**Background**

A school robotics team builds its own driver-controlled competition robot: a wheeled machine with an elevator and an intake that moves crates. It needs two a year, one to compete and one to practise with. The students build and repair them in the school workshop.

**Goals**

- Pick one crate off the floor: 330 x 330 x 279 mm, 1.6 kg, in a loose cloth cover. Set it on a platform up to 1,450 mm high, with the robot driven up to the platform's edge.
- Raise the crate from floor to full height within 2 s.
- Drive at 4 m/s or more on carpet, and push as hard as the wheels' grip allows.
- Last a match of 2.4 minutes at a draw of 1,400 W.
- Change the battery within 3 minutes between matches.

**Constraints**

- At most 900 x 950 mm over the bumpers and 1,150 mm high when folded, to pass doors and stand in the team's van.
- At most 55 kg with battery and bumpers.
- The event's rules fix the bumpers: 18 mm plywood, 127 mm high, behind two 63.5 mm foam rolls in a cloth cover. They must cover at least 152 mm from each corner and lie wholly within 190 mm of the floor.
- The rules also fix the 12 V 18 Ah lead battery (181 x 167 x 76 mm, 5.8 kg), the 120 A main breaker, the robot controller, the radio and the distribution panel.
- Other robots will ram it. The battery must stay in place in a knock of 5 g.
- When the robot is stopped, all drives must stop and a raised load must not drop freely.
- Indoor use, dry and dusty.
- Parts and material: about 4,500 euros a robot, without the event's control units.

# The design

**A crate that stays outside**

The crate and the bumpers set the front end. Each bumper takes 85 mm, so the frame may be up to 730 x 780 mm. At that width the crate would fit between the front bumpers, but floor and front rail would have to be open over 330 mm, just where I want the controllers and the mast. I take a frame of 610 x 650 mm, 780 x 820 mm over the bumpers, and leave the crate outside.

Arms that squeeze the crate's sides would have to span more than 330 mm and need a drive on each side. The loose cover offers another way: two rubber rollers that touch and turn against each other nip the cloth and draw it in. The intake is then 165 mm wide between its plates, with one motor. A 60-tooth gear drives 30 teeth on one roller, and a 32-tooth pulley drives 16 on the other, so they turn at equal speed in opposite ways. Behind a 10:1 gearbox the 18,700 rpm motor gives 3,740 rpm, or 8 m/s at the 41.3 mm treads. I expect about 1.2 N m at the current limit. That is 58 N at the tread, against a crate of 16 N.

The intake swings 120 degrees. Lowered to 114.5 degrees, the rollers straddle the crate's upper edge, one before its near face and the other just above its top. The crate's centre lies up to 0.47 m from the wrist: 7.4 N m. With the intake's own weight I estimate 11.5 N m. A car-seat worm motor gives 10 N m rated and 22 at stall, and holds without power.

**Reaching 1,450 mm from a low mast**

A crate hanging by one edge reaches 432 mm down, its diagonal. The nip must therefore rise to 1,882 mm, which asks about 1,485 mm of lift. Each slide needs 201 to 211 mm of tube beyond its travel. Each frame left out also lowers the wrist by 50 mm. Two slides would then need 793 mm each and put the wires at about 1,290 mm, over the limit. Three would fit, at about 1,060 mm. I take four of 419 mm: 1,676 mm in all, with the wires at about 1,020 mm. Three with that same reserve would stand at about 1,125 mm. The price is one more frame and the play of one more joint.

Four frames nest on 38.1 mm aluminium tubes, 508, 381, 254 and 127 mm apart. Bought linear rails would run more truly, but the cost aim rules them out, so the tube is both post and rail. Printed forks carry two 16 mm ball bearings each, 60 degrees to either side, which roll on the bare tube. At full lift 107 mm remains between the upper and lower rollers of each stage; the carriage's own stand 71 mm apart. I estimate up to 650 N on a roller. Even at mid-span that bends a 2.4 mm wall to only 39 MPa, but it is at or over the static rating of so small a bearing, 0.4 to 0.7 kN by maker. The bearings are wear parts, but the tube isn't: across it a roller presses with about 1,400 MPa (Hertz), and 6061-T6 yields at about 276. Before release the guides need bigger rollers, hollowed to fit the tube.

A single rope through all the frames would need a drum for 1.7 m, and the frames would rise in any order. I use a cascade instead: two chains lift the first stage, and three 2.4 mm ropes each lift the next frame by the same amount. One encoder then tells the height. The price is force. With estimated masses of 2.7, 2.4 and 2.7 kg for the stages and 5.6 kg for carriage, intake and crate, the chains hold (2.7 + 2 x 2.4 + 3 x 2.7 + 4 x 5.6) x 9.81 = 373 N. On a 22-tooth sprocket of 22.3 mm radius that is 8.3 N m, or 1.4 N m at each of two gearboxes behind a 3:1 gear pair. They stall at 11. One motor at its current limit would give about 495 N, too little above 373 for friction and acceleration. At 48:1 the first stage runs at 0.9 m/s without load.

**Driving and pushing**

Six 127 mm wheels stand in two folded side channels, each between two bearings. The middle pair sits 3.2 mm lower, so the robot rests on wheels 213 mm apart under a track of 517 mm and turns with less scrubbing.

At 46 kg and a friction of 1, a side slips at 46 x 9.81 x 0.0635 / 2 = 14.3 N m. Two 2.41 N m motors at 7.2:1 stall at 34.7 N m. A single one would stall at 17.4 but give only about 7 at its current limit, so each side gets two. Chains take the drive from the rear axle to the others. If the rear wheels lift, the first chain carries it all, about 660 N on a 21-tooth sprocket, a fifth of its usual breaking load.

The battery lies between the drive motors, whose ends leave 185 mm for its 181. Three low stops, the rear rail and a strap hold it.

**Made twice a year**

For two robots nothing may need tooling. Channels, rails and brackets are 5052 sheet, laser cut and folded. Foot, head and carriage plates are flat 3 mm 6061, most with triangular pockets to save mass. Two plates 38.1 mm apart make each foot and head. Tube clamps, forks, sheave blocks and the hexagon shafts' spacers are printed in PETG. Aluminium standoffs pass through the clamps and forks, so the plates' screws clamp no plastic. Shafts are sawn from 12.7 mm 7075 hexagon bar, which drives wheels and gears without keys. Bearing seats are bored after cutting or folding. The bumper boards are sawn plywood, on eight brackets with one machine screw each.

Motors, gearboxes, gears, chains, wheels and bearings are bought. Eight motor controllers stand in two rows on the floor sheet. One cable chain hangs behind the mast to the top stage, and a second runs from there down to the wrist.

Assembly starts with channels and floor sheet, then motors, wheels and end rails, then electronics. The winch is built on its base plate at the bench and bolted down. The stages go in from the outside inward, then the carriage, then the heads, lowest first. Chains and ropes are rigged with the lift down. The intake comes from the front, and the wrist shaft is pushed through it.

**Check against the brief**

- Crate and platform: height met, with the hanging crate's lowest edge at about 1,640 mm against 1,450. Whether the rollers grip the cloth is to be tested, and so is setting the crate down: the nip reaches only 34 mm past the bumper, so at the platform's edge the rollers must throw the crate clear. A longer intake has to be worked out.
- Lift within 2 s: to be tested. The travel takes about 0.5 s at full speed, plus starting and slowing.
- 4 m/s: to be tested on carpet; 4.9 without load.
- Pushing to the limit of grip: just missed, by calculation. The current limit gives about 14 N m a side before losses, but the wheels slip at 14.3: the limit or the reduction must rise.
- Match: to be tested. It takes 1,400 W x 0.04 h = 56 Wh of the battery's nominal 216, but at about 117 A a lead battery gives only part of that.
- Battery change: to be tested. Strap and plug come off and the cable chain that hangs over the battery is held aside; then the battery is raised over its stop, slid forward and lifted out.
- Size: met, 780 x 820 mm and about 1,020 mm high (900 x 950 and 1,150 allowed).
- Mass: 46 kg by estimate, to be weighed.
- Bumpers: met as drawn, 153 mm from each corner (at least 152, so sawing may take 1 mm) and 165 mm high at the top (at most 190).
- Battery at 5 g: to be tested. The stops bear it by calculation: 285 N at the upper edge bends a stop's foot to about 120 MPa. The strap must keep the battery from tipping over so low a stop. Whether a ram topples the robot with its lift up is still to be calculated.
- Stopping: missed. When the robot is disabled, the controllers short the motors; the first stage should then sink at about 0.1 m/s and the crate at four times that, to be tested. The rollers have no lock, so a held crate may also roll out of them and fall. With the main breaker open nothing brakes the lift, so the breaker is for a robot whose lift is down. Before release the winch and the roller drive each need a brake that closes when the robot is disabled or the breaker opens, since students work beside the lift and under the crate. The model below has neither yet, and their size has to be worked out, as has the winch brake's place, since the lift motors crowd its shaft.
- Prescribed battery, breaker, controller, radio and panel: met, all are in the model.
- Dust: not shown. Gears and chains run open, and covers for them must be designed.
- Cost: not costed; the parts must be priced against 4,500 euros. Tubes as rails, brushed motors and parts without tooling serve it.

Other weak spots remain. A crate that hangs from its edge swings in under the intake, and since the front bumpers stand only about 300 mm apart, it rubs on them as it leaves the floor, which the longer intake must also cure. The wrist motor works above its rating for about a second with a crate, and its heating must be worked out. Holding a crate takes roller current, since nothing locks the rollers until they have their brake. The controller lowers the wrist by at least 45 degrees before it lifts, and folds it only once the lift is down. Nothing else keeps the folded intake off the heads: on the way up it would strike one when each slide has moved 86 mm. The wrist needs a switch that bars the lift.

design.py (build123d, millimetres) builds the pieces and their assembly, and ends with product, the parts list, where each made piece names the folder of its shop programs. Its other words: bodies: what moves as one, the first standing still; joins: how the copies of a body hold; joints: a tree, each at 0 in the pose drawn; stops: copies that meet at the end of a range; couples: gears, screws, belts and cables; rolls: how it runs on the floor; cables: drawn only; order: each copy with the way it comes from, and how far; show: about six seconds of the product at work; along: threaded on before the wire is fixed; slings: cloth or cord fast to two bodies; yearly: how many are made in a year; spec: the ratings, loads, sizes and flows of such a product; drives: what moves each axis; tools: tool points with their payload. Part 1 of 5:

FILE: design.py
"""Competition robot: six-wheel chassis in bumpers, cascade lift of round tubes, folding roller intake."""

import functools
import math
from collections import defaultdict
from contextlib import contextmanager

from build123d import *


SKIN, PLATE, THICK, SLAB = 2.28, 3.04, 4.76, 6.35
CLEAR = {3: 3.4, 4: 4.5, 5: 5.5, 6: 6.6}
RIVET_HOLE, CLINCH_HOLE, ROPE_HOLE = 4.9, 6.4, 5  # rivet holes are drilled through together at assembly
HEX, HEX_BORE, PRINTED_HEX = 12.7, 12.83, 13.1  # half-inch hexagon shaft
SHAFT_TAP, SHAFT_TAP_DEPTH, SHAFT_DRILL_DEPTH, SHAFT_CHAMFER = 6, 16, 20, 0.8
BEARING_D, BEARING_W, FLANGE_D, FLANGE_W, RING_D = 28.575, 7.94, 31.1, 1.57, 19.4  # FR8 flanged bearing with hexagon bore
SEAT = BEARING_D - 0.02  # a light press fit; the flange and the shaft's end washer keep the bearing in
WASHER_T, EDGE, LEAD_IN, DRAW_GAP = 1.6, 0.3, 0.6, 0.5
SPACER_D = 19
MODULE, GEAR_W, GEAR_FACE, GEAR_HUB, BACKLASH = 1.27, 12.7, 9.5, 19, 0.12  # 20 diametral pitch
CHAIN_PITCH, CHAIN_ROLLER, CHAIN_INSIDE, CHAIN_W, CHAIN_H = 6.35, 3.3, 3.2, 7.4, 5.8  # ANSI 25 roller chain
SPROCKET_W, SPROCKET_T = 10.4, 2.8
FACE_HOLES, PILOT = 50.8, 19.05  # the CIM motor's face, which the planetary gearboxes share

# ---- Chassis
FRAME_X, FRAME_Y, BAY_X = 305, 325, 182
DECK_Z, PAN_Z = 127, 25.4
CHANNEL_Y, FLANGE = 320, 25.4
RIVET_Y, PAN_RIVET_X = 311, 168
HOLE_ROWS, HOLE_PITCH = (196, 291), 25.4
PAN_RIVET_YS = (-RIVET_Y, -230, -70, 70, 212, RIVET_Y)
WINDOW_X, WINDOW_W, END_WINDOW, MID_WINDOW = 257.5, 53, 120, 136
NOTCH_W, NOTCH_Z = 117, 79
BRIDGE_L, BRIDGE_XS = 226, (-87, -49, 49, 87)
CLEAT_X, CLEAT_L, CLEAT_HOLES = 87, 62, 47
SPARE_SCREW = (HOLE_ROWS[0], 4 * HOLE_PITCH)  # stands in a spare hole of the near channel

# ---- Drive
WHEEL_D, WHEEL_W, WHEEL_X, WHEEL_HUB = 127, 38.1, 258.5, 98
WHEELBASE = 212.7
DROP = 3.2  # the middle wheels stand lower
AXLES = {"front": (-WHEELBASE, WHEEL_D / 2 + DROP), "middle": (0, WHEEL_D / 2), "rear": (WHEELBASE, WHEEL_D / 2 + DROP)}
AXLE_IN, AXLE_OUT = BAY_X - FLANGE_W, FRAME_X + FLANGE_W
CIM_D, CIM_L, CIM_SHAFT, CIM_HOLE, CIM_RISE = 63.5, 110, 8, 65.5, 10.3
CIM_SHAFT_L, CIM_KEYWAY, CIM_BOSS, KEY = 35.6, 22, 1.6, (2, 2, 12)  # the CIM's plain keyed shaft
PINION_TEETH, PINION_W, PINION_GAP, DRIVE_TEETH = 10, 12.7, 15.5, 72  # 7.2:1, 4.9 m/s without load
PINION_CENTRES, PINION_SHIFT, PINION_TIP = 12, 1.085, 17  # the stock pinion of 10 teeth is cut to run at the centre distance of 12
PINION_SPACER = (8.2, 12, PINION_GAP - CIM_BOSS - 0.3)
CIM_REACH = math.sqrt((MODULE * (PINION_CENTRES + DRIVE_TEETH) / 2) ** 2 - CIM_RISE**2)
CIM_SPOTS = [(-CIM_REACH, CIM_RISE), (CIM_REACH, CIM_RISE)]  # from the rear axle
MOTOR_PLATE_X, MOTOR_PLATE_L, MOTOR_PLATE_H, MOTOR_PLATE_R = 202.5, 190, 82, 9
MOTOR_PLATE_HOLES = [(s * 86, CIM_RISE + t * 31) for s in (-1, 1) for t in (-1, 1)]
MOTOR_SPACER_D, MOTOR_SPACER_TAP, MOTOR_SPACER_L = 9.53, 5, MOTOR_PLATE_X - BAY_X - PLATE
DRIVE_SPROCKET, DRIVE_LINKS = 21, 88
ENCODER_W, ENCODER_HOLES = 15, 44
SPACERS = {"Axle spacer": 50.6, "Encoder spacer": 39, "Sprocket spacer": SPROCKET_W, "Gear spacer": 8.8, "Winch spacer": 3.6, "Roller spacer": 23.6, "Pulley spacer": 12.6}

# ---- Mast: frame 0 is fixed, 1 to 3 are the stages; plates are drawn about the mast's centre line
MAST_Y, TUBE_D, TUBE_STEP = -102, 38.1, 63.5
TUBE_WALL = 2.4  # bears the steel guide rollers, 650 N each at most
TUBE_X = [TUBE_STEP * (4 - k) for k in range(4)]
TUBE_HOLE, TUBE_PASS = 38.4, 21.5
BLOCK_H = 38.1
SANDWICH = BLOCK_H + 2 * PLATE
BUFFER_D, STAGE_BUFFER_D, BUFFER_H, BASE_BUFFER_D, BASE_BUFFER_H = 10, 16, 6.35, 30, 16  # they give 2.3 before a screw's head lands
TIER = SANDWICH + BUFFER_H
PAD_T, PAD_X, PAD_Y = 12, (186, 300), (-51, 66)
FOOT_Z = [DECK_Z + PAD_T] + [DECK_Z + PAD_T + SANDWICH + BASE_BUFFER_H + k * TIER for k in range(4)]  # undersides; the last is the carriage's
HEAD_TOP = 769
HEAD_Z = [HEAD_TOP - SANDWICH + k * TIER for k in range(4)]
TUBE_LENGTHS = [HEAD_Z[k] + SANDWICH - FOOT_Z[k] for k in (0, 1)]
TRAVEL = 419  # of each stage on the one before
CLAMP_R, CLAMP_FLAT, CLAMP_BACK, CLAMP_WRAP, CLAMP_BOLT, CROSS_PITCH, CLAMP_PILOT = 31, 29, 30, 7, 17.8, 25.4, 3.3
GUIDE_ANGLE, GUIDE_IN, GUIDE_OUT, GUIDE_HALF, GUIDE_BACK, GUIDE_BOLT = 60, 20.5, 35, 9, 41, (35, 12.5)
GUIDE_BEARING = (5, 16, 5)  # 625
GUIDE_R = TUBE_D / 2 + GUIDE_BEARING[1] / 2 + 0.05  # each fork is set against its tube in the play of its bolts
GUIDE_NUT = (22.3, 7.7, 8.3)  # slot for the axle's nut: inner end, length, height
GUIDE_SLOT, GUIDE_WINDOW = 24, 26  # height of the bearing's slot and of the window beside it; the window's floor
STANDOFF_D, STANDOFF_BORE, STANDOFF_HOLE = 7, 4.3, 7.2  # standoffs pass through the printed blocks, so that the screws clamp metal only
POST_TAP, POST_DRILL = 13, 16  # M4, in standoffs and posts
FOOT_HALF, TIP, WEB = 37, 2.5, 6
HEAD_FRONT, HEAD_SIDE, BAR_FRONT, BAR_REAR = -43, 42, 40, 80
RIB_Y, RIB_L, RIB_TAB, RIB_PITCH, RIB_PLAY = 44.5, 146, 14, 64, 0.3  # black shear webs between the head plates
RIB_XS = {0: (), 1: (-98, 98), 2: ()}
BEAM_L, BEAM_W, BEAM_WALL, BEAM_Y = 448, 19.05, 1.5, 50.5  # a box tube in the fixed head takes the twist of the chain idlers
BEAM_RIVETS = (16, 80, 138, 162, 192, 216)
ANCHOR_L, ANCHOR_W, ANCHOR_WALL, ANCHOR_Y = 200, 19.05, 3.2, 18  # a channel in foot 2 takes the pull of the first rope
ANCHOR_RIVETS = [(20, 29), (80, 29)]
BASE_SIDE, BASE_REAR, WINCH_DECK_X, WINCH_DECK_Y = 27, 68, 173, 170
TOP_X, TOP_FRONT, TOP_REAR = 104, -36, 62
POST_D, POST_SPOT = 10, (30, 31)
POST_L = HEAD_Z[0] - FOOT_Z[1] - SANDWICH - TRAVEL - BUFFER_H
CARRIAGE_FORK_X = TUBE_X[3] - GUIDE_BOLT[0]
UPPER_FORK_H = HEAD_Z[3] - FOOT_Z[4] - SANDWICH - PLATE - TRAVEL - BUFFER_H
CARRIAGE_ROLLER, CARRIAGE_SLOT = 11.5, 18  # from the outer faces of the carriage's forks, which sets the rollers 71 apart
BASE_STANDOFFS = [(HOLE_ROWS[0], 0), (HOLE_ROWS[0], 50.8)]
FOOT_STANDOFFS = {1: [(0, -27), (63.5, -27), (127, -27), (31.75, 27), (95.25, 27)], 2: [(31.75, -27)], 3: [(0, -27)]}
HEAD_STANDOFFS = {0: [(TUBE_X[0] + 4, 60)], 1: [(TUBE_X[1] + 4, 60), (64, 60)], 2: [(TUBE_X[2] + 4, 60), (82, 70)], 3: [(CARRIAGE_FORK_X, -26)]}
BUFFER_SPOTS = {0: (152, -16), 1: (TUBE_X[2], 28), 2: (TUBE_X[3], -28), 3: (20, 0)}  # on top of each foot

# ---- Lift drive
BOX_W, BOX_L, BOX_FOOT, CAN_D, CAN_L = 44.5, 50, (16, 10), 44, 66  # planetary gearbox and its 775 motor
LIFT_BOX_RATIO, LIFT_PINION, LIFT_GEAR, LIFT_SPROCKET, LIFT_LINKS = 16, 20, 60, 22, 206
WINCH_Y, WINCH_Z, LIFT_MOTOR_Z = -5, FOOT_Z[0] + PLATE + BLOCK_H / 2, FOOT_Z[0] + PLATE + BOX_W / 2
LIFT_MOTOR_Y = WINCH_Y + math.sqrt((MODULE * (LIFT_PINION + LIFT_GEAR) / 2) ** 2 - (LIFT_MOTOR_Z - WINCH_Z) ** 2)
PILLOW_X, PILLOW_T, PILLOW_ENDS, PILLOW_HOLES = 110, 12.7, (-113, 27), (-105, -42, 21)  # from the winch's axis; the bar reaches in between the base plates
LIFT_GEAR_X = PILLOW_X + PILLOW_T + FLANGE_W + SPACERS["Winch spacer"]
LIFT_CHAIN_X = LIFT_GEAR_X + GEAR_W + SPACERS["Winch spacer"] + SPROCKET_W / 2
LIFT_R = CHAIN_PITCH / 2 / math.sin(math.pi / LIFT_SPROCKET)
IDLER_Z = WINCH_Z + (LIFT_LINKS - LIFT_SPROCKET) * CHAIN_PITCH / 2
IDLER_T, IDLER_SLOT, IDLER_FRONT, IDLER_REAR, IDLER_BOLTS = 12.7, 10, -36, 16, (-30, 10)  # two metal cheeks carry each idler out from the head's beam
IDLER_AXLE, IDLER_TAKE_UP, JACK_L = 6, 3, 25  # two jack screws under each axle tension the chain
IDLER_X, IDLER_LEVEL = (IDLER_SLOT + IDLER_T) / 2, IDLER_Z - HEAD_Z[0] - SANDWICH / 2
COMB_BACK, COMB_TIP, COMB_SEAT, COMB_TAB, COMB_TAB_L, COMB_BOLT, COMB_CLEAR = -34, 1.6, 3.5, -21, 16, 8.5, 4  # from the chain's front run
KEEPER_X, KEEPER_Y, KEEPER_H, KEEPER_PLAY, KEEPER_BOLTS = (-4, 8), (-16, 9), 36, 0.3, [(-10, -10), (-10, 10)]
COMB_ROLLERS = range(12, 18)  # of the chain, counted from the bottom
ROPE_D, SHEAVE_D, SHEAVE_R, SHEAVE_BEARING = 2.4, 32, 14, (6, 19, 6)  # 626
SHEAVE_SEAT, SHEAVE_GROOVE, ROPE_STOP = SHEAVE_BEARING[1] - 0.08, 1.5, (2.5, 12, 10)
ADJUSTER_L, ADJUSTER_BORE, ADJUSTER_HEAD, ADJUSTER_STAND = 30, 3, (10, 5), 15  # hollow M6 screw: takes up 8 mm of rope
SHEAVE_BLOCK_W, SHEAVE_FRONT, SHEAVE_REAR, SHEAVE_BOLT = 22, -10, 29, (5, 23)
SHEAVES = {1: (-4, 50), 2: (-30, 50), 3: (0, 32)}  # in the head of each stage
ROPE_ENDS = {2: (SHEAVES[1][0], 30), 3: (SHEAVES[2][0], 30), 4: (SHEAVES[3][0], 14)}  # in the foot that it lifts

# ---- Top head
HOOK_X, HOOK_TOP, HOOK_FRONT, HOOK_LEG, HOOK_GAP, HOOK_REAR = TUBE_X[3] + CLAMP_BACK, 65, -157, 31, 34, 42
HOOK_HOLES, HOOK_CHAIN = [(-106, 50), (-135, 33), (-140, 13)], (-90, 50)  # from the tube's middle in the top head
SHELF_X, SHELF_Y, SHELF_T, SHELF_BOLTS = (34, 152), (-10, 140), SKIN, [(40, 34), (40, 54)]
BRACKET_W, BRACKET_L, BRACKET_H, BRACKET_REACH, BRACKET_BOLTS, BRACKET_EYE = 24, 134, 32, 15, (6, 26), (122, 20)
LOW_BRACKET_L, LOW_BRACKET_H, LOW_BRACKET_TIE, LOW_LUG = 68, 58, (15, 36), (4, 28, 118)
CAMERA_SPOT, HUB_SPOT = (-88, -8), (62, 36)

# ---- Carriage and wrist
CARRIAGE_HALF, CARRIAGE_FRONT, CARRIAGE_REAR, LIP_HALF, LIP_BACK, LIP_FRONT = 61, -120, 22, 68, -105, -155
CARRIAGE_STANDOFFS = [(45, -113), (0, -63)]
CARRIAGE_HOLES, CAP_LOBE, CAP_NOTCH = (16, -113), (44, -26), 10
WRIST_Y, WRIST_Z = -191, FOOT_Z[4] + SANDWICH / 2
WRIST_RANGE, WRIST_PICK = 120, 114.5  # forward from folded; at WRIST_PICK the rollers straddle the top edge of a cube on the floor
WRIST_FOOT, WRIST_CHEEK, WRIST_BOLT, WRIST_CRADLE, WRIST_HORN = (58.5, 19), (79.4, 27, 60), (52, 12.5), 17, (3.5, 8)
JAW_L, JAW_W, JAW_GAP, WRIST_BORE = 38, 12.7, 1, 12.75  # two pairs of jaws clamp the wrist's shaft; the motor's hexagon bore, to which the shaft is dressed by hand
SEAT_MOTOR_W, SEAT_MOTOR_STAND, SEAT_MOTOR_OFFSET, SEAT_MOTOR_TILT = 32, 5, 15, 18
SEAT_MOTOR_HOLES, SEAT_MOTOR_TAP = [(24, 21), (-2, 40)], 12.5
WRIST_ARM_EYE, CHAIN_SPACER = (-37, 60), (4.3, 10, 10)

# ---- Intake: drawn about the wrist, y and z
INTAKE_W = 165.1
INTAKE_OUT = INTAKE_W / 2 + THICK
ROLLER_GEAR, MOTOR_GEAR, ROLLER_PULLEY, MOTOR_PULLEY = 30, 60, 16, 32
ROLLER_BOX_RATIO = 10
BELT_PITCH, BELT_TEETH, BELT_W, BELT_CENTRES = 5, 62, 9, 94.14  # HTD 5M
BELT_BACK, BELT_LAND = 1.17, 0.57
PULLEY_W, PULLEY_HUB, PULLEY_RIM = 17, 5, 1.2
ROLLER_D, ROLLER_TREAD, ROLLER_STEP, ROLLER_CORE, ROLLER_COUNT = 41.3, 22.2, 28.6, 27, 4
ROLLER_DRIVE, REAR_ANGLE, GEAR_CENTRES = Vector(-17, 189), 51, MODULE * (ROLLER_GEAR + MOTOR_GEAR) / 2
FRONT_ANGLE = REAR_ANGLE + math.degrees(math.acos((GEAR_CENTRES**2 + BELT_CENTRES**2 - ROLLER_D**2) / (2 * GEAR_CENTRES * BELT_CENTRES)))  # the treads touch, so they pinch cloth of any thickness
FRONT_ROLLER = ROLLER_DRIVE + Vector(GEAR_CENTRES, 0).rotate(Axis.Z, FRONT_ANGLE)
REAR_ROLLER = ROLLER_DRIVE + Vector(BELT_CENTRES, 0).rotate(Axis.Z, REAR_ANGLE)
ROLLER_BOSS, WRIST_BOSS = 18.5, 29
INTAKE_EDGE = [(-8, 51), (-80, 150), (-133, 187), (-138, 253), (-125, 272), (-68, 268), (-30, 244), (6, 252), (43, 262), (57, 249), (8, 152), (42, 60), (28, 5), (-27, 10)]
INTAKE_HOLES = [(-125, 223), (-75, 228)]
HOSE_BORE, HOSE_D, HOSE_L, HOSE_Y = 9, 16, 114, 20  # a rubber hose stretched over the lowest rod stops the wrist: folded on a standoff, lowered on the carriage's lip
HOSE_Z = ((HOSE_D - BLOCK_H) / 2 - HOSE_Y * math.sin(math.radians(WRIST_RANGE))) / math.cos(math.radians(WRIST_RANGE))
REST_SPOT = (50, WRIST_Y - MAST_Y + HOSE_Y + (HOSE_D + STANDOFF_D) / 2)
ROD_D, ROD_TAP, ROD_SPOTS = 9.53, 5, [(-102, 262), (-77, 182), (HOSE_Y, HOSE_Z)]

# ---- Cable chains: middle lines, from the top
LINK_PITCH, LINK_W, LINK_H, LINK_WALL, LINK_EYE, LINK_ACCESS = 22, 22, 23, 2.5, 8, 8.5
WRIST_HUB_X = INTAKE_OUT + SEAT_MOTOR_STAND + SEAT_MOTOR_W + 0.5
WRIST_ARM_X = WRIST_HUB_X + SPACERS["Pulley spacer"]
HEAD_MID = HEAD_Z[3] + SANDWICH / 2
FRONT_X = WRIST_ARM_X + PLATE + CHAIN_SPACER[2] + LINK_W / 2
FRONT_PATH = [
    (HOOK_X + THICK + LINK_W / 2, MAST_Y + HOOK_CHAIN[0], HEAD_MID + HOOK_CHAIN[1]), (111, -187, 905), (126, -180, 831), (146, -171, 723), (160, -170, 632),
    (FRONT_X, -169, 537), (FRONT_X, -169, 448), (FRONT_X, -173, 398), (FRONT_X, -193, 368), (FRONT_X, -228, 369), (FRONT_X, -249, 399),
    (FRONT_X, WRIST_Y + WRIST_ARM_EYE[0], WRIST_Z + WRIST_ARM_EYE[1])]  # 12 clear of the heads
TOP_BRACKET, LOW_BRACKET = (-20, 8), (30, 84)  # on the top head and on the fixed head
REAR_PATH = [
    (TOP_BRACKET[0] + LINK_W / 2, MAST_Y + TOP_BRACKET[1] + BRACKET_EYE[0], HEAD_Z[3] + SANDWICH + BRACKET_EYE[1]), (-3, 48, 890), (12, 78, 810), (29, 124, 656),
    (44, 176, 480), (51, 197, 370), (57, 204, 273), (59, 195, 188), (59, 160, 134), (50, 112, 144), (38, 88, 215), (30, 70, 380), (38, 58, 540), (42, 43, 700),
    (LOW_BRACKET[0] + LINK_W / 2, 38, 793)]  # long enough to keep its bend under the fixed end at full lift

# ---- Electrics: each unit's middle on the pan and its turn, its through holes, their screw size and their length
BATTERY, BATTERY_Y, STRAP_Y, STRAP_W, STRAP_T = (181, 167, 76), 236, 205, 50, 1.5
STOP_L, STOP_H, STOP_FOOT, STOP_HOLES, STOP_REACH = 50, 16, 25, 30, 15
BATTERY_STOPS = [(0, BATTERY_Y - BATTERY[1] / 2 - 0.5, -90), (BATTERY[0] / 2 + 0.5, 272, 0), (-BATTERY[0] / 2 - 0.5, 272, 180)]
TALON_X, TALON, TALON_RECESS = 116, (70, 30, 25), (12, 4)
RIO_SPOT, RIO_H, RIO_RIM, RIO_PITCH, RIO_PORTS = (82, -218), 20, 64, 9.5, (-45, -10, 20, 45)
RIO_INSERTS, RIO_INSERT_L = [(s * 51, t * 51) for s in (-1, 1) for t in (-1, 1)], 5  # M3 for its 4-40 inserts
RADIO, RADIO_SPOT, RADIO_TURN = (70, 25, 95), (-84, -262), 50
RADIO_BRACKET_H, RADIO_TIES, RADIO_NOTCH = 60, (18, 42), (3, 5.2)  # the ties lie in notches of the bracket
PANEL_Y, PANEL_CLAMP_X, PANEL_CLAMP_H, PANEL_PITCH = -38, 46, 32, 19
UNITS = {
    "Distribution panel": ([(0, PANEL_Y, 0)], [(s * 50, t * 86) for s in (-1, 1) for t in (-1, 1)], 6, 14),
    "Main breaker": ([(-28, -194, 0)], [(-16, -28), (16, 28)], 6, 12),
    "Motor controller": ([(-TALON_X, y, 180) for y in (-190, -155, -120, -85)] + [(TALON_X, y, 0) for y in (-120, -85, -50, -15)], [(-25.4, 0), (25.4, 0)], 4, TALON[2] - TALON_RECESS[1]),
    "Voltage regulator": ([(-118, -25, 0)], [(-19, 0), (19, 0)], 4, 14),
    "Battery plug": ([(-20, 100, 0)], [(0, -9), (0, 9)], 3, 18),
}
LAMP_SPOT, LAMP_HOLE = (-212, 92), 22.3
LIDAR_SPOT = (40, -212)
SWITCH_SPOT, SWITCH, MAGNET = (-130, 14), (30, 16, 8), (10, 3)  # 5 apart with the lift down
TIE_W, TIE_T, TIE_HEAD, TIE_TAIL, TIE_DROOP, TIE_ASIDE = 4.8, 1.2, (7, 5, 7), 140, 18, -5.5
TIE_SLOT, EDGE_TIE_X, EDGE_TIE_W, EDGE_TIE_TAIL, CAN_TIE_X = (3, 6), 84, 8, 28, 150
BATTERY_WIRE, POWER_WIRE, SMALL_WIRE, SIGNAL_WIRE, DATA_WIRE, STRAND_PITCH = 8, 4, 2.6, 2.5, 4, 4.1
PLUG_W, PLUG_L, PLUG_CONTACT, PLUG_PITCH, LOOM_D, HANK_D = 7.9, 41, 5, 9.5, 13, 13
LEAD_X, LEAD_W, LEAD_TIES = 62, 2 * POWER_WIRE + 0.4, (70, 130)  # the lift motors' leads pass the winch under its deck
RISER_ROD, RISER_ROD_L, RISER_TIES = (20, 73), 593, (240, 380, 520, 650)  # carries the loom from the deck to the fixed head
RISER_LOOM = (POST_D + LOOM_D) / 2
GROMMET_SPOT, GROMMET = (38, RISER_ROD[1]), (15, 20, 25, 2)  # bore, hole, flange and its thickness
LIFT_PLUGS = {1: (132, -154, 114), -1: (-156, -184, 114)}
DRIVE_PLUGS = [(130, 80, 100), (152, 80, 100)]
WRIST_PLUG, ROLLER_PLUG, WRIST_TIE = (196, -205, 502), (176, -209, 506), (196, -205, 470)
TOP_ARCH = [(-9, 18, 960), (10, -14, 973), (48, -76, 980), (84, -140, 988), (104, -176, 996), (109, -196, 982)]
HANK_SPOT = (-138, -134, 928)

# ---- Bumpers
BOARD_T, BOARD_H, BUMPER_Z = 18, 127, 36
ROLL_D, ROLL_BORE, CLOTH, FLAP = 63.5, 19, 0.5, 15  # the foam rolls and the stapled flaps
BOARD_X, BOARD_Y, RETURN_X = FRAME_X + PLATE, FRAME_Y + PLATE, 152
BUMPER_MID = BUMPER_Z + BOARD_H / 2
CLIP_W, CLIP_TAB, CLIP_LEG, CLIP_HOLE, CLIP_SCREWS = 40, 22, 42, FRAME_X - HOLE_ROWS[1], (11, DECK_Z + SKIN - BUMPER_MID)
CLIP_Y, CLIP_X = 260, 246  # brackets that hold the bumpers to the frame
WOOD_PILOT, WOOD_HOLE, WOOD_HEAD = 2.6, 4.2, 8.2
CORNER_SCREWS, CORNER_PILOT_DEPTH, AXLE_POCKET = 38, 30, (25.4, 6)
TAB_L, TAB_W, TAB_T, SIDE_TABS, END_TAB, TAB_STAPLES = 58, 21, 1, (-288, -170, 190, 288), 186, 18
LINING_H = 29
STAPLE_YS, STAPLE_XS = (-300, -105, 105, 300), (175, 285)


# ======== Sketches that several pieces share
ON = (Align.CENTER, Align.CENTER, Align.MIN)
UNDER = (Align.CENTER, Align.CENTER, Align.MAX)


def both(spots):
    """The spots and their mirror images across x = 0."""
    return list(spots) + [(-x, *rest) for x, *rest in spots if x]


def outline(right):
    """A closed outline from its right half."""
    return list(right) + [(-x, y) for x, y in reversed(right) if x]


def holes(spots, d):
    if spots:
        with Locations(*spots):
            Circle(d / 2, mode=Mode.SUBTRACT)


def rims(builder, d):
    """The round edges of that diameter."""
    return builder.edges().filter_by(GeomType.CIRCLE).filter_by(lambda edge: abs(2 * edge.radius - d) < 0.001)


def tie_slots(wide):
    """Two slots for a cable tie round so wide a bundle, which runs along y."""
    with GridLocations(wide + TIE_SLOT[0], 1, 2, 1):
        RectangleRounded(*TIE_SLOT, 0.5, mode=Mode.SUBTRACT)


def hexagon(across, mode=Mode.ADD):
    RegularPolygon(across / 2, 6, major_radius=False, mode=mode)


def rounded(corners, radius):
    with BuildSketch() as shape:
        with BuildLine():
            FilletPolyline(*corners, radius=radius, close=True)
        make_face()
    return shape.sketch


def pocket(*corners):
    """A three-cornered lightening hole that leaves half a web along each side."""
    a, b, c = (Vector(p) for p in corners)
    sides = [(b - c).length, (a - c).length, (a - b).length]
    middle = (a * sides[0] + b * sides[1] + c * sides[2]) / sum(sides)
    inscribed = (b - a).cross(c - a).length / sum(sides)
    return rounded([middle + (p - middle) * (1 - WEB / 2 / inscribed) for p in (a, b, c)], 2.5)


def truss(x0, x1, y0, y1, bays):
    """Pockets between the diagonals of a Warren truss."""
    nodes = [(x0 + (x1 - x0) * k / (2 * bays), y1 if k % 2 else y0) for k in range(2 * bays + 1)]
    return [pocket(*nodes[k : k + 3]) for k in range(2 * bays - 1)]


def folded(corners, thick, radii=None):
    """Section of a folded sheet: the corners run along one face, and the sheet lies to their left."""
    near = [Vector(p) for p in corners]
    ways = [(b - a).normalized() for a, b in zip(near, near[1:])]
    lefts = [Vector(-w.Y, w.X) for w in ways]
    far = [p + (m + n) * thick / (1 + m.dot(n)) for p, m, n in zip(near, lefts[:1] + lefts, lefts + lefts[-1:])]
    with BuildSketch() as section:
        with BuildLine():
            Polyline(*near, *reversed(far), close=True)
        make_face()
        for k, radius in enumerate(radii or [thick] * (len(near) - 2), 1):
            outer, inner = (near[k], far[k]) if ways[k - 1].cross(ways[k]).Z > 0 else (far[k], near[k])
            fillet(section.vertices().sort_by_distance(inner)[0], radius)
            fillet(section.vertices().sort_by_distance(outer)[0], radius + thick)
    return section.sketch


def plate(sketch, thick=PLATE):
    with BuildPart() as part:
        extrude(sketch, amount=thick, dir=(0, 0, 1))
    return part.part


def polar(r, degrees):
    return Vector(r, 0).rotate(Axis.Z, degrees)


def gear_teeth(teeth, shift=0, tip=None):
    """Involute teeth of 20 degrees, shifted outward by so many modules; one points along +x."""
    pitch, angle = MODULE * teeth / 2, math.radians(20)
    base, root, tip = pitch * math.cos(angle), pitch + (shift - 1.25) * MODULE, tip or pitch + MODULE
    thick = (math.pi / 2 + 2 * shift * math.tan(angle)) * MODULE - BACKLASH
    involute = lambda r: math.tan(a := math.acos(min(base / r, 1))) - a
    half = lambda r: math.degrees(thick / 2 / pitch + involute(pitch) - involute(r))
    start = max(base, root)
    flank = [(root, half(start)), ((start + tip) / 2, half((start + tip) / 2)), (tip, half(tip))]
    edges = []
    for k in range(teeth):
        up, down, after = ([polar(r, 360 * n / teeth + s * a) for r, a in flank] for n, s in ((k, -1), (k, 1), (k + 1, -1)))
        edges += [Edge.make_three_point_arc(*up), Edge.make_line(up[2], down[2]), Edge.make_three_point_arc(*down[::-1]), Edge.make_line(down[0], after[0])]
    return Face(Wire(edges))


def sprocket_teeth(teeth):
    """Teeth for 25 chain; a gap points along +x."""
    pitch = CHAIN_PITCH / 2 / math.sin(math.pi / teeth)
    with BuildSketch() as wheel:
        Circle(pitch + 1.3)
        with PolarLocations(pitch + 1.15, teeth):
            Circle(CHAIN_ROLLER / 2 + 1.2, mode=Mode.SUBTRACT)
    return wheel.sketch


def chain_pins(teeth, links):
    """The pins of a loop round two like sprockets, the first at the origin, the second along +x."""
    r, run = CHAIN_PITCH / 2 / math.sin(math.pi / teeth), (links - teeth) / 2
    far, pins = Vector(run * CHAIN_PITCH, 0), []
    for k in range(links // 2):
        s = k - teeth / 4
        pins.append(polar(r, 180 + 360 * k / teeth) if s < 0 else Vector(s * CHAIN_PITCH, -r) if s <= run else far + polar(r, 360 * (s - run) / teeth - 90))
    return pins + [far - p for p in pins]


def make_chain(teeth, links):
    """A loop of roller chain: two rows of waisted plates and the rollers between them."""
    pins = chain_pins(teeth, links)
    across = [Vector(w.Y, -w.X).normalized() for w in (c - a for a, c in zip(pins[-1:] + pins, pins[1:] + pins[:1]))]
    lobes = list(zip(pins, across))
    rims = [[v for (p, m), (q, n) in zip(lobes, lobes[1:] + lobes[:1]) for v in (p + m * side * CHAIN_H / 2, (p + q) / 2 + (m + n) * side * CHAIN_H / 6)] for side in (1, -1)]
    row = Solid.extrude(Face(Wire.make_polygon(rims[0]), [Wire.make_polygon(rims[1])]), (0, 0, (CHAIN_W - CHAIN_INSIDE) / 2))
    with BuildPart() as chain:
        add([row.moved(Pos(0, 0, z)) for z in (CHAIN_INSIDE / 2, -CHAIN_W / 2)], clean=False)
        add([Solid.make_cylinder(CHAIN_ROLLER / 2, CHAIN_INSIDE + 1, Plane((p.X, p.Y, -0.5 - CHAIN_INSIDE / 2))) for p in pins], clean=False)
    return chain.part


# ======== Standard parts
CAP_HEADS = {4: (7, 3), 5: (8.5, 4)}
BUTTON_HEADS = {3: (5.7, 1.65, 2), 4: (7.6, 2.2, 2.5), 5: (9.5, 2.75, 3), 6: (10.5, 3.3, 4)}
LOCK_NUTS = {3: (5.5, 2.4, 4), 4: (7, 3.2, 5), 5: (8, 4.7, 6.2), 6: (10, 5.2, 7)}


def make_cap_screw(d, length):
    head, key = CAP_HEADS[d]
    with BuildPart() as screw:
        Cylinder(head / 2, d, align=ON)
        Cylinder(d / 2, length, align=UNDER)
        with BuildSketch(Plane.XY.offset(d)):
            hexagon(key)
        extrude(amount=-0.55 * d, mode=Mode.SUBTRACT)
    return screw.part


def make_button_screw(d, length):
    head, high, key = BUTTON_HEADS[d]
    with BuildPart() as screw:
        with BuildSketch(Plane.XZ):
            with BuildLine():
                Polyline((0.62 * key, high), (0, high), (0, -length), (d / 2, -length), (d / 2, 0), (head / 2, 0), (head / 2, 0.15 * high))
                RadiusArc((head / 2, 0.15 * high), (0.62 * key, high), -0.6 * head)
            make_face()
        revolve(axis=Axis.Z)
        with BuildSketch(Plane.XY.offset(high)):
            hexagon(key)
        extrude(amount=-0.6 * high, mode=Mode.SUBTRACT)
    return screw.part


def make_lock_nut(d):
    across, metal, high = LOCK_NUTS[d]
    with BuildPart() as nut:
        with BuildSketch():
            hexagon(across)
        extrude(amount=metal)
        Cylinder(0.45 * across, high, align=ON)
        Cylinder(d / 2, high, align=ON, mode=Mode.SUBTRACT)
    return nut.part


def make_ring(bore, outside, width):
    with BuildPart() as ring:
        with BuildSketch():
            Circle(outside / 2)
            Circle(bore / 2, mode=Mode.SUBTRACT)
        extrude(amount=width)
    return ring.part


def turned(*profile):
    """A solid of revolution about z from (radius, z) corners."""
    with BuildPart() as part:
        with BuildSketch(Plane.XZ):
            with BuildLine():
                Polyline(*profile, close=True)
            make_face()
        revolve(axis=Axis.Z)
    return part.part


def make_rivet(grip):
    return turned((1.4, 1.8), (3.4, 1.5), (4.9, 0.6), (4.9, 0), (2.4, 0), (2.4, -grip), (3.5, -grip - 0.5), (3.3, -grip - 3), (2.4, -grip - 4.6), (0, -grip - 4.6), (0, 0.6), (1.4, 0.6))


def make_clinch_nut():
    return turned((2.5, -0.9), (3.2, -0.9), (3.2, 0), (4.35, 0), (4.35, 2), (2.5, 2))


def make_wood_screw(length):
    return turned((0, 0), (4, 0), (2, -2), (2, 4.8 - length), (0.15, -length), (0, -length))


def make_tapping_screw():
    return turned((0, 3.5), (2.6, 3.5), (4, 2), (4, 0), (2.1, 0), (2.1, -9.6), (0.4, -13), (0, -13))


def make_buffer(d, high):
    return turned((0, 0), (d / 2, 0), (0.42 * d, -high), (0, -high))


def make_grommet():
    bore, hole, flange, thick = GROMMET
    with BuildPart() as grommet:
        with Locations((0, 0, -thick), (0, 0, PLATE)):
            Cylinder(flange / 2, thick, align=ON)
        fillet(grommet.edges().filter_by(GeomType.CIRCLE), 0.4 * thick)
        Cylinder(hole / 2, PLATE, align=ON)
        with Locations((0, 0, -thick)):
            Cylinder(bore / 2, PLATE + 2 * thick, align=ON, mode=Mode.SUBTRACT)
        fillet(rims(grommet, bore), 0.2 * thick)
    return grommet.part


def make_magnet():
    return turned((0, 0), (MAGNET[0] / 2, 0), (MAGNET[0] / 2, MAGNET[1]), (0, MAGNET[1]))


def make_rope_adjuster():
    bore, head, high = ADJUSTER_BORE / 2, ADJUSTER_HEAD[0] / 2, ADJUSTER_HEAD[1]
    return turned((bore, -ADJUSTER_L), (3, -ADJUSTER_L), (3, 0), (head, 0), (head, high), (bore + 1, high), (bore, high - 2))


def make_staple():
    with BuildPart() as staple:
        with BuildSketch(Plane.XZ):
            Polygon((-5.7, -9.4), (-5.1, -9.4), (-5.1, 0), (5.1, 0), (5.1, -9.4), (5.7, -9.4), (5.7, 0.6), (-5.7, 0.6), align=None)
        extrude(amount=0.375, both=True)
    return staple.part


def make_bearing_outer():
    """FR8 bearing: the flange lies above z = 0, the body below."""
    back = FLANGE_W - BEARING_W
    return turned((RING_D / 2, back), (BEARING_D / 2 - EDGE, back), (BEARING_D / 2, back + EDGE), (BEARING_D / 2, 0), (FLANGE_D / 2, 0), (FLANGE_D / 2, FLANGE_W), (12.6, FLANGE_W), (12.6, FLANGE_W - 0.6), (RING_D / 2, FLANGE_W - 0.6))


def make_bearing_inner():
    with BuildPart() as ring:
        with BuildSketch(Plane.XY.offset(FLANGE_W)):
            Circle(RING_D / 2 - 0.04)
            hexagon(HEX_BORE, Mode.SUBTRACT)
        extrude(amount=-BEARING_W)
    return ring.part


def make_gear(teeth):
    with BuildPart() as gear:
        extrude(gear_teeth(teeth).moved(Pos(0, 0, (GEAR_W - GEAR_FACE) / 2)), amount=GEAR_FACE, dir=(0, 0, 1))
        Cylinder(GEAR_HUB / 2, GEAR_W, align=ON)
        with BuildSketch():
            hexagon(HEX_BORE)
        extrude(amount=GEAR_W, mode=Mode.SUBTRACT)
    return gear.part


def make_sprocket(teeth):
    with BuildPart() as sprocket:
        extrude(sprocket_teeth(teeth), amount=SPROCKET_T / 2, both=True)
        Cylinder(GEAR_HUB / 2, SPROCKET_W)
        with BuildSketch():
            hexagon(HEX_BORE)
        extrude(amount=SPROCKET_W, both=True, mode=Mode.SUBTRACT)
    return sprocket.part


def make_tread(d, width, hub):
    with BuildPart() as tread:
        Cylinder(d / 2, width)
        fillet(tread.edges().filter_by(GeomType.CIRCLE), 2)
        Cylinder(hub / 2, width, mode=Mode.SUBTRACT)
    return tread.part


def make_hub(d, rim, width):
    with BuildPart() as hub:
        Cylinder(d / 2, rim)
        if d > 50:
            with BuildSketch(Plane.XY.offset(5), Plane.XY.offset(-5 - rim)):
                Circle(d / 2 - 6)
            extrude(amount=rim, mode=Mode.SUBTRACT)
        Cylinder(min(0.42 * d, 16), width)
        with BuildSketch():
            hexagon(HEX_BORE)
        extrude(amount=width, both=True, mode=Mode.SUBTRACT)
    return hub.part


# ======== Motors: the face lies on z = 0 and the shaft points up
def make_cim_case():
    with BuildPart() as case:
        with Locations((0, 0, -6)):
            Cylinder(CIM_D / 2, CIM_L - 12, align=UNDER)
        Cylinder(25, CIM_L, align=UNDER, mode=Mode.SUBTRACT)
        with GridLocations(FACE_HOLES, 1, 2, 1):
            Cylinder(2.75, 9.5, align=UNDER, mode=Mode.SUBTRACT)
    return case.part


def make_cim_caps():
    with BuildPart() as caps:
        with Locations((0, 0, 0), (0, 0, 6 - CIM_L)):
            Cylinder(CIM_D / 2, 6, align=UNDER)
        chamfer(caps.edges().sort_by(Axis.Z)[0], 1.5)
        Cylinder(25, CIM_L, align=UNDER)
        Cylinder(PILOT / 2 - 0.03, CIM_BOSS, align=ON)
        with Locations((0, 0, -12)):
            Cylinder(21.5, CIM_L - 24, align=UNDER, mode=Mode.SUBTRACT)
        with Locations((0, 0, 2)):
            Cylinder(CIM_SHAFT / 2 + 0.03, CIM_L - 1, align=UNDER, mode=Mode.SUBTRACT)
        with GridLocations(FACE_HOLES, 1, 2, 1):
            Cylinder(2.5, 9.5, align=UNDER, mode=Mode.SUBTRACT)
    return caps.part


def make_cim_rotor():
    r = CIM_SHAFT / 2 - 0.01
    with BuildPart() as rotor:
        add(turned((0, 4 - CIM_L), (r, 4 - CIM_L), (r, 12.2 - CIM_L), (21, 12.2 - CIM_L), (21, -12.2), (r, -12.2), (r, CIM_SHAFT_L - 0.5), (r - 0.5, CIM_SHAFT_L), (0, CIM_SHAFT_L)))
        with Locations((CIM_SHAFT / 2 + 0.8, 0, CIM_SHAFT_L)):
            Box(4, KEY[1], CIM_KEYWAY, align=UNDER, mode=Mode.SUBTRACT)
    return rotor.part


def make_key():
    with BuildPart() as key:
        Box(*KEY)
    return key.part


def make_retainer():
    bore = CIM_SHAFT / 2 - 0.03
    return turned((bore, 0.8), (5.1, 0), (7.5, 0), (7.5, 0.3), (5.2, 0.3), (bore, 1.2))


def make_drive_pinion():
    with BuildPart() as pinion:
        with BuildSketch():
            add(gear_teeth(PINION_TEETH, PINION_SHIFT, PINION_TIP / 2))
            Circle(CIM_SHAFT / 2, mode=Mode.SUBTRACT)
            with Locations((CIM_SHAFT / 2, 0)):
                Rectangle(1.8, 2.02, mode=Mode.SUBTRACT)
        extrude(amount=PINION_W)
    return pinion.part


BOX_FACE_HOLES = [polar(FACE_HOLES / 2, a) for a in (45, 225)]
BOX_FOOT_HOLES = [(s * BOX_FOOT[0], -BOX_W / 2, -BOX_FOOT[1] - 8) for s in (-1, 1)]


def make_gearbox():
    with BuildPart() as case:
        with BuildSketch():
            RectangleRounded(BOX_W, BOX_W, 3)
        extrude(amount=-BOX_L)
        Cylinder(PILOT / 2 - 0.03, 3, align=ON)
        with Locations((0, 0, 3)):
            Cylinder(7.53, 19, align=UNDER, mode=Mode.SUBTRACT)
        with Locations((0, 0, -16)):
            Cylinder(11, 6, align=UNDER, mode=Mode.SUBTRACT)
        with Locations(*BOX_FACE_HOLES):
            Cylinder(2.5, 10, align=UNDER, mode=Mode.SUBTRACT)
        with Locations(*[Location(p, (-90, 0, 0)) for p in BOX_FOOT_HOLES]):
            Cylinder(2.5, 10, align=ON, mode=Mode.SUBTRACT)
    return case.part


def make_775_motor():
    with BuildPart() as motor:
        with Locations((0, 0, -BOX_L)):
            Cylinder(CAN_D / 2, CAN_L - 4, align=UNDER)
            Cylinder(8, CAN_L, align=UNDER)
        with Locations((0, 0, -BOX_L - CAN_L + 20)), PolarLocations(CAN_D / 2, 4, 45):
            Box(5, 12, 8, mode=Mode.SUBTRACT)  # vents
    return motor.part


def make_gearbox_output(shoulder, end):
    with BuildPart() as shaft:
        add(turned((0, -21.9), (10.9, -21.9), (10.9, -16.1), (7.5, -16.1), (7.5, shoulder), (0, shoulder)))
        with BuildSketch(Plane.XY.offset(shoulder)):
            hexagon(HEX)
        extrude(amount=end - shoulder)
        with Locations((0, 0, end)):
            Cylinder(SHAFT_TAP / 2, SHAFT_TAP_DEPTH, align=UNDER, mode=Mode.SUBTRACT)
    return shaft.part


LIFT_OUTPUT = (LIFT_GEAR_X - PILLOW_X - PILLOW_T, LIFT_GEAR_X - PILLOW_X - PILLOW_T + GEAR_W - DRAW_GAP)
ROLLER_OUTPUT = (THICK + FLANGE_W, THICK + FLANGE_W + GEAR_W + PULLEY_W - DRAW_GAP)
SEAT_MOTOR_AXIS = Location((0, 0, SEAT_MOTOR_STAND + SEAT_MOTOR_W / 2), (0, 0, SEAT_MOTOR_TILT)) * Location((SEAT_MOTOR_OFFSET, 0, 0), (-90, 0, 0))


def seat_motor_section():
    with BuildSketch() as section:
        Circle(21)
        Rectangle(42, SEAT_MOTOR_W, mode=Mode.INTERSECT)
        fillet(section.vertices(), 4)
    return section.sketch


def make_wrist_gear_case():
    with BuildPart() as case:
        with Locations((0, 0, SEAT_MOTOR_STAND)):
            Cylinder(28, SEAT_MOTOR_W - 8, align=ON)
            Cylinder(20, SEAT_MOTOR_W - 1, align=ON)
        with Locations(SEAT_MOTOR_AXIS):
            Cylinder(9, 50, align=ON)
        with Locations(SEAT_MOTOR_AXIS * Pos(0, 0, 44)):
            Box(46, SEAT_MOTOR_W, 10, align=ON)
        with Locations(*SEAT_MOTOR_HOLES):
            Cylinder(6, 16, align=ON)
        with Locations(SEAT_MOTOR_AXIS * Pos(0, 0, 54)):
            Box(46, SEAT_MOTOR_W, 30, align=ON, mode=Mode.SUBTRACT)
        with Locations(*SEAT_MOTOR_HOLES):
            Cylinder(2.5, SEAT_MOTOR_TAP, align=ON, mode=Mode.SUBTRACT)
        Cylinder(9.53, 50, align=ON, mode=Mode.SUBTRACT)
        with Locations((0, 0, 12)):
            Cylinder(16, 12, align=ON, mode=Mode.SUBTRACT)
    return case.part


def make_wrist_motor_can():
    with BuildPart() as can:
        extrude(seat_motor_section().moved(SEAT_MOTOR_AXIS * Pos(0, 0, 54)), amount=68)
        with Locations(*[SEAT_MOTOR_AXIS * Pos(s * 19, s * 12.5, 54) for s in (-1, 1)]):
            Cylinder(3.3, 68, align=ON, mode=Mode.SUBTRACT)  # flutes over the flange's screws
            Cylinder(3.5, 1, align=ON)
            Cylinder(2.8, 3.5, align=ON)
            with Locations((0, 0, 3.5)):
                Cylinder(1.2, 1.5, align=UNDER, mode=Mode.SUBTRACT)
    return can.part


def make_wrist_motor_cap():
    with BuildPart() as cap:
        extrude(seat_motor_section().moved(SEAT_MOTOR_AXIS * Pos(0, 0, 122)), amount=6)
        with Locations(SEAT_MOTOR_AXIS * Pos(0, 0, 128)):
            Cone(9, 5, 7, align=ON)
            with PolarLocations(10, 10):
                Box(10, 1.5, 3, align=ON)
    return cap.part


def make_wrist_motor_socket():
    with BuildPart() as socket:
        with Locations(SEAT_MOTOR_AXIS * Pos(30, 0, 54)):
            Box(14, 18, 30, align=ON)
        with Locations(SEAT_MOTOR_AXIS * Pos(22, 0, 54)):
            Box(2, 8, 12, align=ON)
    return socket.part


def make_wrist_output():
    with BuildPart() as output:
        add(turned((0, FLANGE_W), (9.5, FLANGE_W), (9.5, 12.1), (15.9, 12.1), (15.9, 23.9), (9.5, 23.9), (9.5, WRIST_HUB_X - INTAKE_OUT), (0, WRIST_HUB_X - INTAKE_OUT)))
        with BuildSketch():
            hexagon(WRIST_BORE)
        extrude(amount=50, mode=Mode.SUBTRACT)
    return output.part


def make_encoder_case():
    with BuildPart() as case:
        with BuildSketch():
            Circle(19)
            SlotCenterToCenter(ENCODER_HOLES, 12)
            holes([(-ENCODER_HOLES / 2, 0), (ENCODER_HOLES / 2, 0)], 4)
            Circle(9.53, mode=Mode.SUBTRACT)
        extrude(amount=ENCODER_W - 0.5)
        Cylinder(15, BEARING_W - FLANGE_W - PLATE + 0.5, align=ON, mode=Mode.SUBTRACT)
    return case.part


def make_encoder_hub():
    back = BEARING_W - FLANGE_W - PLATE
    with BuildPart() as hub:
        with BuildSketch(Plane.XY.offset(back)):
            Circle(9.5)
            hexagon(HEX_BORE, Mode.SUBTRACT)
        extrude(amount=ENCODER_W - back)
    return hub.part


def make_idler_wheel():
    with BuildPart() as wheel:
        extrude(sprocket_teeth(LIFT_SPROCKET), amount=SPROCKET_T / 2, both=True)
        Cylinder(12, 7)
        Cylinder(5.03, 7, mode=Mode.SUBTRACT)
    return wheel.part


def make_idler_hub():
    half = IDLER_SLOT / 2 - 0.1
    return turned((IDLER_AXLE / 2 + 0.02, -half), (6.5, -half), (6.5, -3.55), (5, -3.55), (5, 3.55), (6.5, 3.55), (6.5, half), (IDLER_AXLE / 2 + 0.02, half))


# ======== Electrical units: they stand on z = 0
def mounting_holes(unit):
    _, spots, size, length = UNITS[unit]
    with Locations(*spots):
        Cylinder(CLEAR[size] / 2, length, align=ON, mode=Mode.SUBTRACT)


def make_robot_controller():
    with BuildPart() as unit:
        with BuildSketch():
            RectangleRounded(146, 143, 8)
        extrude(amount=RIO_H)
        with BuildSketch(Plane.XY.offset(RIO_H)):
            RectangleRounded(112, 112, 5)
        extrude(amount=11, taper=20)
        with Locations((0, 0, RIO_H)):
            with GridLocations(2 * RIO_RIM, RIO_PITCH, 2, 10):
                Box(9, 7, 5, align=ON)  # signal headers
            with Locations(*[(x, RIO_RIM) for x in RIO_PORTS]):
                Box(17, 12, 10, align=ON)  # power, CAN, USB, Ethernet
        with Locations((0, -20, 31)):
            Box(52, 12, 6, align=UNDER, mode=Mode.SUBTRACT)  # expansion port
        with Locations(*RIO_INSERTS):
            Cylinder(1.5, RIO_INSERT_L, align=ON, mode=Mode.SUBTRACT)
    return unit.part


def make_distribution_panel():
    with BuildPart() as unit:
        with BuildSketch():
            RectangleRounded(120, 192, 8)
        extrude(amount=14)
        Box(64, 170, 26, align=ON)
        with GridLocations(2 * PANEL_CLAMP_X, PANEL_PITCH, 2, 8):
            Box(22, 17, PANEL_CLAMP_H, align=ON)  # clamp terminals
        with GridLocations(34, PANEL_PITCH, 2, 8):
            Box(28, 7, 44, align=ON)  # resetting breakers
        mounting_holes("Distribution panel")
    return unit.part


def make_main_breaker():
    with BuildPart() as unit:
        with BuildSketch():
            RectangleRounded(48, 73, 6)
        extrude(amount=12)
        Box(44, 34, 34, align=ON)
        with Locations((8, -26), (-8, 26)):
            Cylinder(7, 26, align=ON)  # studs under their boots
        mounting_holes("Main breaker")
    return unit.part


def make_breaker_button():
    return turned((0, 34), (4, 34), (4, 44), (0, 44))


def make_motor_controller():
    with BuildPart() as unit:
        with BuildSketch():
            RectangleRounded(*TALON[:2], 3)
        extrude(amount=TALON[2])
        with Locations((0, 0, TALON[2])), GridLocations(1, 5.5, 1, 4):
            Box(38, 2.5, 5, align=UNDER, mode=Mode.SUBTRACT)  # fins
        with Locations(*[(x, y, TALON[2]) for x, y in UNITS["Motor controller"][1]]):
            Cylinder(TALON_RECESS[0] / 2, TALON_RECESS[1], align=UNDER, mode=Mode.SUBTRACT)
        mounting_holes("Motor controller")
    return unit.part


def make_voltage_regulator():
    with BuildPart() as unit:
        with BuildSketch():
            RectangleRounded(56, 52, 4)
        extrude(amount=14)
        with GridLocations(1, 38, 1, 2):
            Box(40, 10, 20, align=ON)
        mounting_holes("Voltage regulator")
    return unit.part


def make_radio():
    with BuildPart() as unit:
        with BuildSketch(Plane.XZ):
            RectangleRounded(RADIO[0], RADIO[2], 7, align=(Align.CENTER, Align.MIN))
        extrude(amount=RADIO[1] / 2, both=True)
    return unit.part


def make_battery_plug():
    with BuildPart() as unit:
        Box(82, 36, 16, align=ON)
        Box(30, 30, 18, align=ON)
        mounting_holes("Battery plug")
    return unit.part


def make_battery():
    with BuildPart() as unit:
        Box(*BATTERY, align=ON)
        fillet(unit.edges().filter_by(Axis.Y), 3)
        with Locations(*both([(72, -BATTERY[1] / 2 - 5, 56)])):
            Box(12, 10, 12)  # terminals
    return unit.part

def make_battery_strap():
    with BuildPart() as strap:
        with BuildSketch(Plane.XZ), Locations((0, (BATTERY[2] - SKIN) / 2)):
            RectangleRounded(BATTERY[0] + 2 * STRAP_T, BATTERY[2] + SKIN + 2 * STRAP_T, STRAP_T + 0.5)
            RectangleRounded(BATTERY[0], BATTERY[2] + SKIN, 0.5, mode=Mode.SUBTRACT)
        extrude(amount=STRAP_W / 2, both=True)
    return strap.part


def make_lidar():
    with BuildPart() as unit:
        Box(20, 48, 16, align=ON)
        with GridLocations(1, 24, 1, 2):
            Cylinder(9.5, 40, align=ON)
        with Locations((0, 0, 40)), GridLocations(1, 24, 1, 2):
            Cylinder(6.5, 2, align=UNDER, mode=Mode.SUBTRACT)
    return unit.part


def make_home_switch():
    with BuildPart() as unit:
        Box(*SWITCH, align=ON)
        fillet(unit.edges().filter_by(Axis.Z), 2)
    return unit.part


def make_lamp():
    return turned((0, -28), (11, -28), (11, 0), (15, 0), (15, 34), (12, 44), (6, 48), (0, 49))


def make_lamp_nut():
    return make_ring(22, 29, 6)


def make_webcam():
    with BuildPart() as unit:
        with BuildSketch(Plane.XZ.offset(-12)), Locations((0, 27)):
            RectangleRounded(40, 38, 12)
        extrude(amount=38)
        fillet(unit.faces().sort_by(Axis.Y)[-1].edges(), 8)
        with BuildSketch(Plane.XZ.offset(26)), Locations((0, 27)):
            RectangleRounded(28, 28, 8)
        extrude(amount=5, taper=15)
        with BuildSketch(Plane.XZ.offset(31)), Locations((0, 27)):
            RectangleRounded(16, 16, 4)
        extrude(amount=-2, mode=Mode.SUBTRACT)
        with Locations((-6, -9, 0)):
            Box(12, 42, 9, align=ON)  # foot
        with BuildSketch(Plane.XZ.offset(29)):  # clip
            with Locations((8, -20)):
                RectangleRounded(30, 28, 12)
            with Locations((-3, -4)):
                Rectangle(8, 24)
        extrude(amount=8)
    return unit.part


def make_usb_hub():
    with BuildPart() as unit:
        Box(72, 30, 18, align=ON)
        fillet(unit.edges().filter_by(Axis.Z), 5)
    return unit.part


@functools.cache
def link_pins(path):
    line = Edge.make_spline([Vector(p) for p in path])
    count = round(line.length / LINK_PITCH)
    low, high = min(p[0] for p in path), max(p[0] for p in path)
    return [Vector(min(max(p.X, low), high), p.Y, p.Z) for p in (line.position_at(k / count) for k in range(count + 1))]


def beyond(a, b):
    """The pin that follows a and b in a straight run."""
    return Vector(b.X, 2 * b.Y - a.Y, 2 * b.Z - a.Z)


def make_cable_chain(path, spare=False, fixed=1):
    """Links that bend one way. The first link and so many fixed ones at the other end are open on one side for a screw; a spare link may stand above the first."""
    pins, half = link_pins(tuple(path)), LINK_H / 2
    with BuildPart() as link:
        with BuildSketch(Plane.XY.offset(-LINK_W / 2), Plane.XY.offset(LINK_W / 2 - LINK_WALL)):
            Polygon((0.4, 0), (5.6, -half), (LINK_PITCH - 6.2, -half), (LINK_PITCH - 1, 0), (LINK_PITCH - 2, half), (1.2, half), align=None)
            Circle(LINK_EYE)
            holes([(LINK_PITCH, 0)], 2 * LINK_EYE + 2)
            Circle(CLEAR[4] / 2, mode=Mode.SUBTRACT)
        extrude(amount=LINK_WALL)
        with Locations((LINK_PITCH / 2 - 0.3, half - 1), (LINK_PITCH / 2 - 0.3, 1 - half)):
            Box(10, 2, LINK_W)
    end = link.part - Cylinder(LINK_ACCESS / 2, LINK_W, align=ON)
    links = [link.part] * spare + [end] + [link.part] * (len(pins) - 2) + [end] * fixed
    pins = [beyond(pins[1], pins[0])] * spare + pins
    for _ in range(fixed):
        pins = pins + [beyond(*pins[-2:])]
    places = [Plane(a, x_dir=(0, b.Y - a.Y, b.Z - a.Z), z_dir=(1, 0, 0)).location for a, b in zip(pins, pins[1:])]
    return Part(Compound([shape.solid().moved(place) for shape, place in zip(links, places)]).wrapped)


def belt_line(s, h):
    """The point s along the belt from the far side of the motor pulley, h outside the pitch line."""
    big, small = (n * BELT_PITCH / 2 / math.pi for n in (MOTOR_PULLEY, ROLLER_PULLEY))
    lean, length = math.asin((big - small) / BELT_CENTRES), BELT_TEETH * BELT_PITCH
    s %= length
    side, s = (1, s) if s < length / 2 else (-1, length - s)
    wrap, run = big * (math.pi / 2 + lean), BELT_CENTRES * math.cos(lean)
    if s < wrap:
        p = polar(big + h, 180 - math.degrees(s / big))
    elif s < wrap + run:
        p = polar(big + h, 90 - math.degrees(lean)) + polar(s - wrap, -math.degrees(lean))
    else:
        p = Vector(BELT_CENTRES, 0) + polar(small + h, math.degrees((length / 2 - s) / small))
    return p.X, side * p.Y


def make_belt():
    tooth = [(-1.5, 0), (-1.2, 1), (-0.5, 1.8), (0.5, 1.8), (1.2, 1), (1.5, 0)]
    with BuildPart() as belt:
        with BuildSketch():
            Polygon(*[belt_line(-k * BELT_PITCH / 2, BELT_BACK) for k in range(2 * BELT_TEETH)], align=None)
            Polygon(*[belt_line(-k * BELT_PITCH - u, -BELT_LAND - deep) for k in range(BELT_TEETH) for u, deep in tooth], align=None, mode=Mode.SUBTRACT)
        extrude(amount=BELT_W / 2, both=True)
    return belt.part


def make_cable_tie(bundle, tail=0, aside=0):
    """Drawn tight round the sketch, with its head toward +x and so far aside; a tail that isn't cut off droops from the head."""
    head = bundle.bounding_box().max.X + TIE_HEAD[1] / 2 + 0.2
    with BuildPart() as tie:
        with BuildSketch():
            add(bundle)
            offset(amount=TIE_T)
            add(bundle, mode=Mode.SUBTRACT)
        extrude(amount=TIE_W / 2, both=True)
        with Locations((head, aside)):
            Box(TIE_HEAD[1], TIE_HEAD[0], TIE_HEAD[2])
        if tail:
            with Locations(Location((head, aside + math.copysign(TIE_HEAD[0] - TIE_T, aside) / 2, 0), (0, TIE_DROOP, 0))):
                Box(tail, TIE_T, TIE_W, align=(Align.MIN, Align.CENTER, Align.CENTER))
    return tie.part


def leads_on_plate(high, wide):
    """What a tie goes round where it binds leads to a plate, whose face is x = 0."""
    with BuildSketch() as bundle:
        with Locations(((high - PLATE) / 2, 0)):
            Rectangle(high + PLATE, wide)
        fillet(bundle.vertices().group_by(Axis.X)[-1], min(high, wide) / 2 - 0.1)
    return bundle.sketch


def radio_and_bracket():
    with BuildSketch() as bundle:
        with Locations((0, SKIN / 2)):
            Rectangle(RADIO[0], RADIO[1] + SKIN)
    return bundle.sketch


def rod_and_loom():
    lean = 90 + math.degrees(math.asin((LOOM_D - POST_D) / 2 / RISER_LOOM))
    rod, loom = polar(POST_D / 2, lean), polar(LOOM_D / 2, lean) + (RISER_LOOM, 0)
    with BuildSketch() as bundle:
        Circle(POST_D / 2)
        with Locations((RISER_LOOM, 0)):
            Circle(LOOM_D / 2)
        Polygon((rod.X, -rod.Y), (loom.X, -loom.Y), (loom.X, loom.Y), (rod.X, rod.Y), align=None)
    return bundle.sketch


def make_lead_plug():
    """One pole of a plug and socket, joined; the lead runs along z."""
    with BuildPart() as plug:
        Box(PLUG_W, PLUG_W, PLUG_L)
        chamfer(plug.edges().filter_by(Axis.Z), 0.6)
        Box(PLUG_W, PLUG_W + 1, 9)
        Cylinder(POWER_WIRE / 2 + 0.05, PLUG_L, mode=Mode.SUBTRACT)
    return plug.part


# ======== Chassis
ROW_YS = [k * HOLE_PITCH for k in range(-11, 12)]
BASE_BOLTS = [(TUBE_X[0] - CLAMP_BOLT, s * CLAMP_BOLT) for s in (-1, 1)] + BASE_STANDOFFS  # through foot, pad and channel
PAD_SCREWS = [(HOLE_ROWS[1], -35), (HOLE_ROWS[1], 22)]
CLINCH_SPOTS = [(x, s * y) for x, y in ((HOLE_ROWS[1], CLIP_Y), (CLIP_X, FRAME_Y - CLIP_HOLE)) for s in (-1, 1)]
CORNER_RIVETS = [(x, s * RIVET_Y) for x in HOLE_ROWS for s in (-1, 1)]
ENCODER_SCREWS = [(s * ENCODER_HOLES / 2, AXLES["middle"][1]) for s in (-1, 1)]


def from_rear_axle(spots):
    return [(AXLES["rear"][0] + y, AXLES["rear"][1] + z) for y, z in spots]
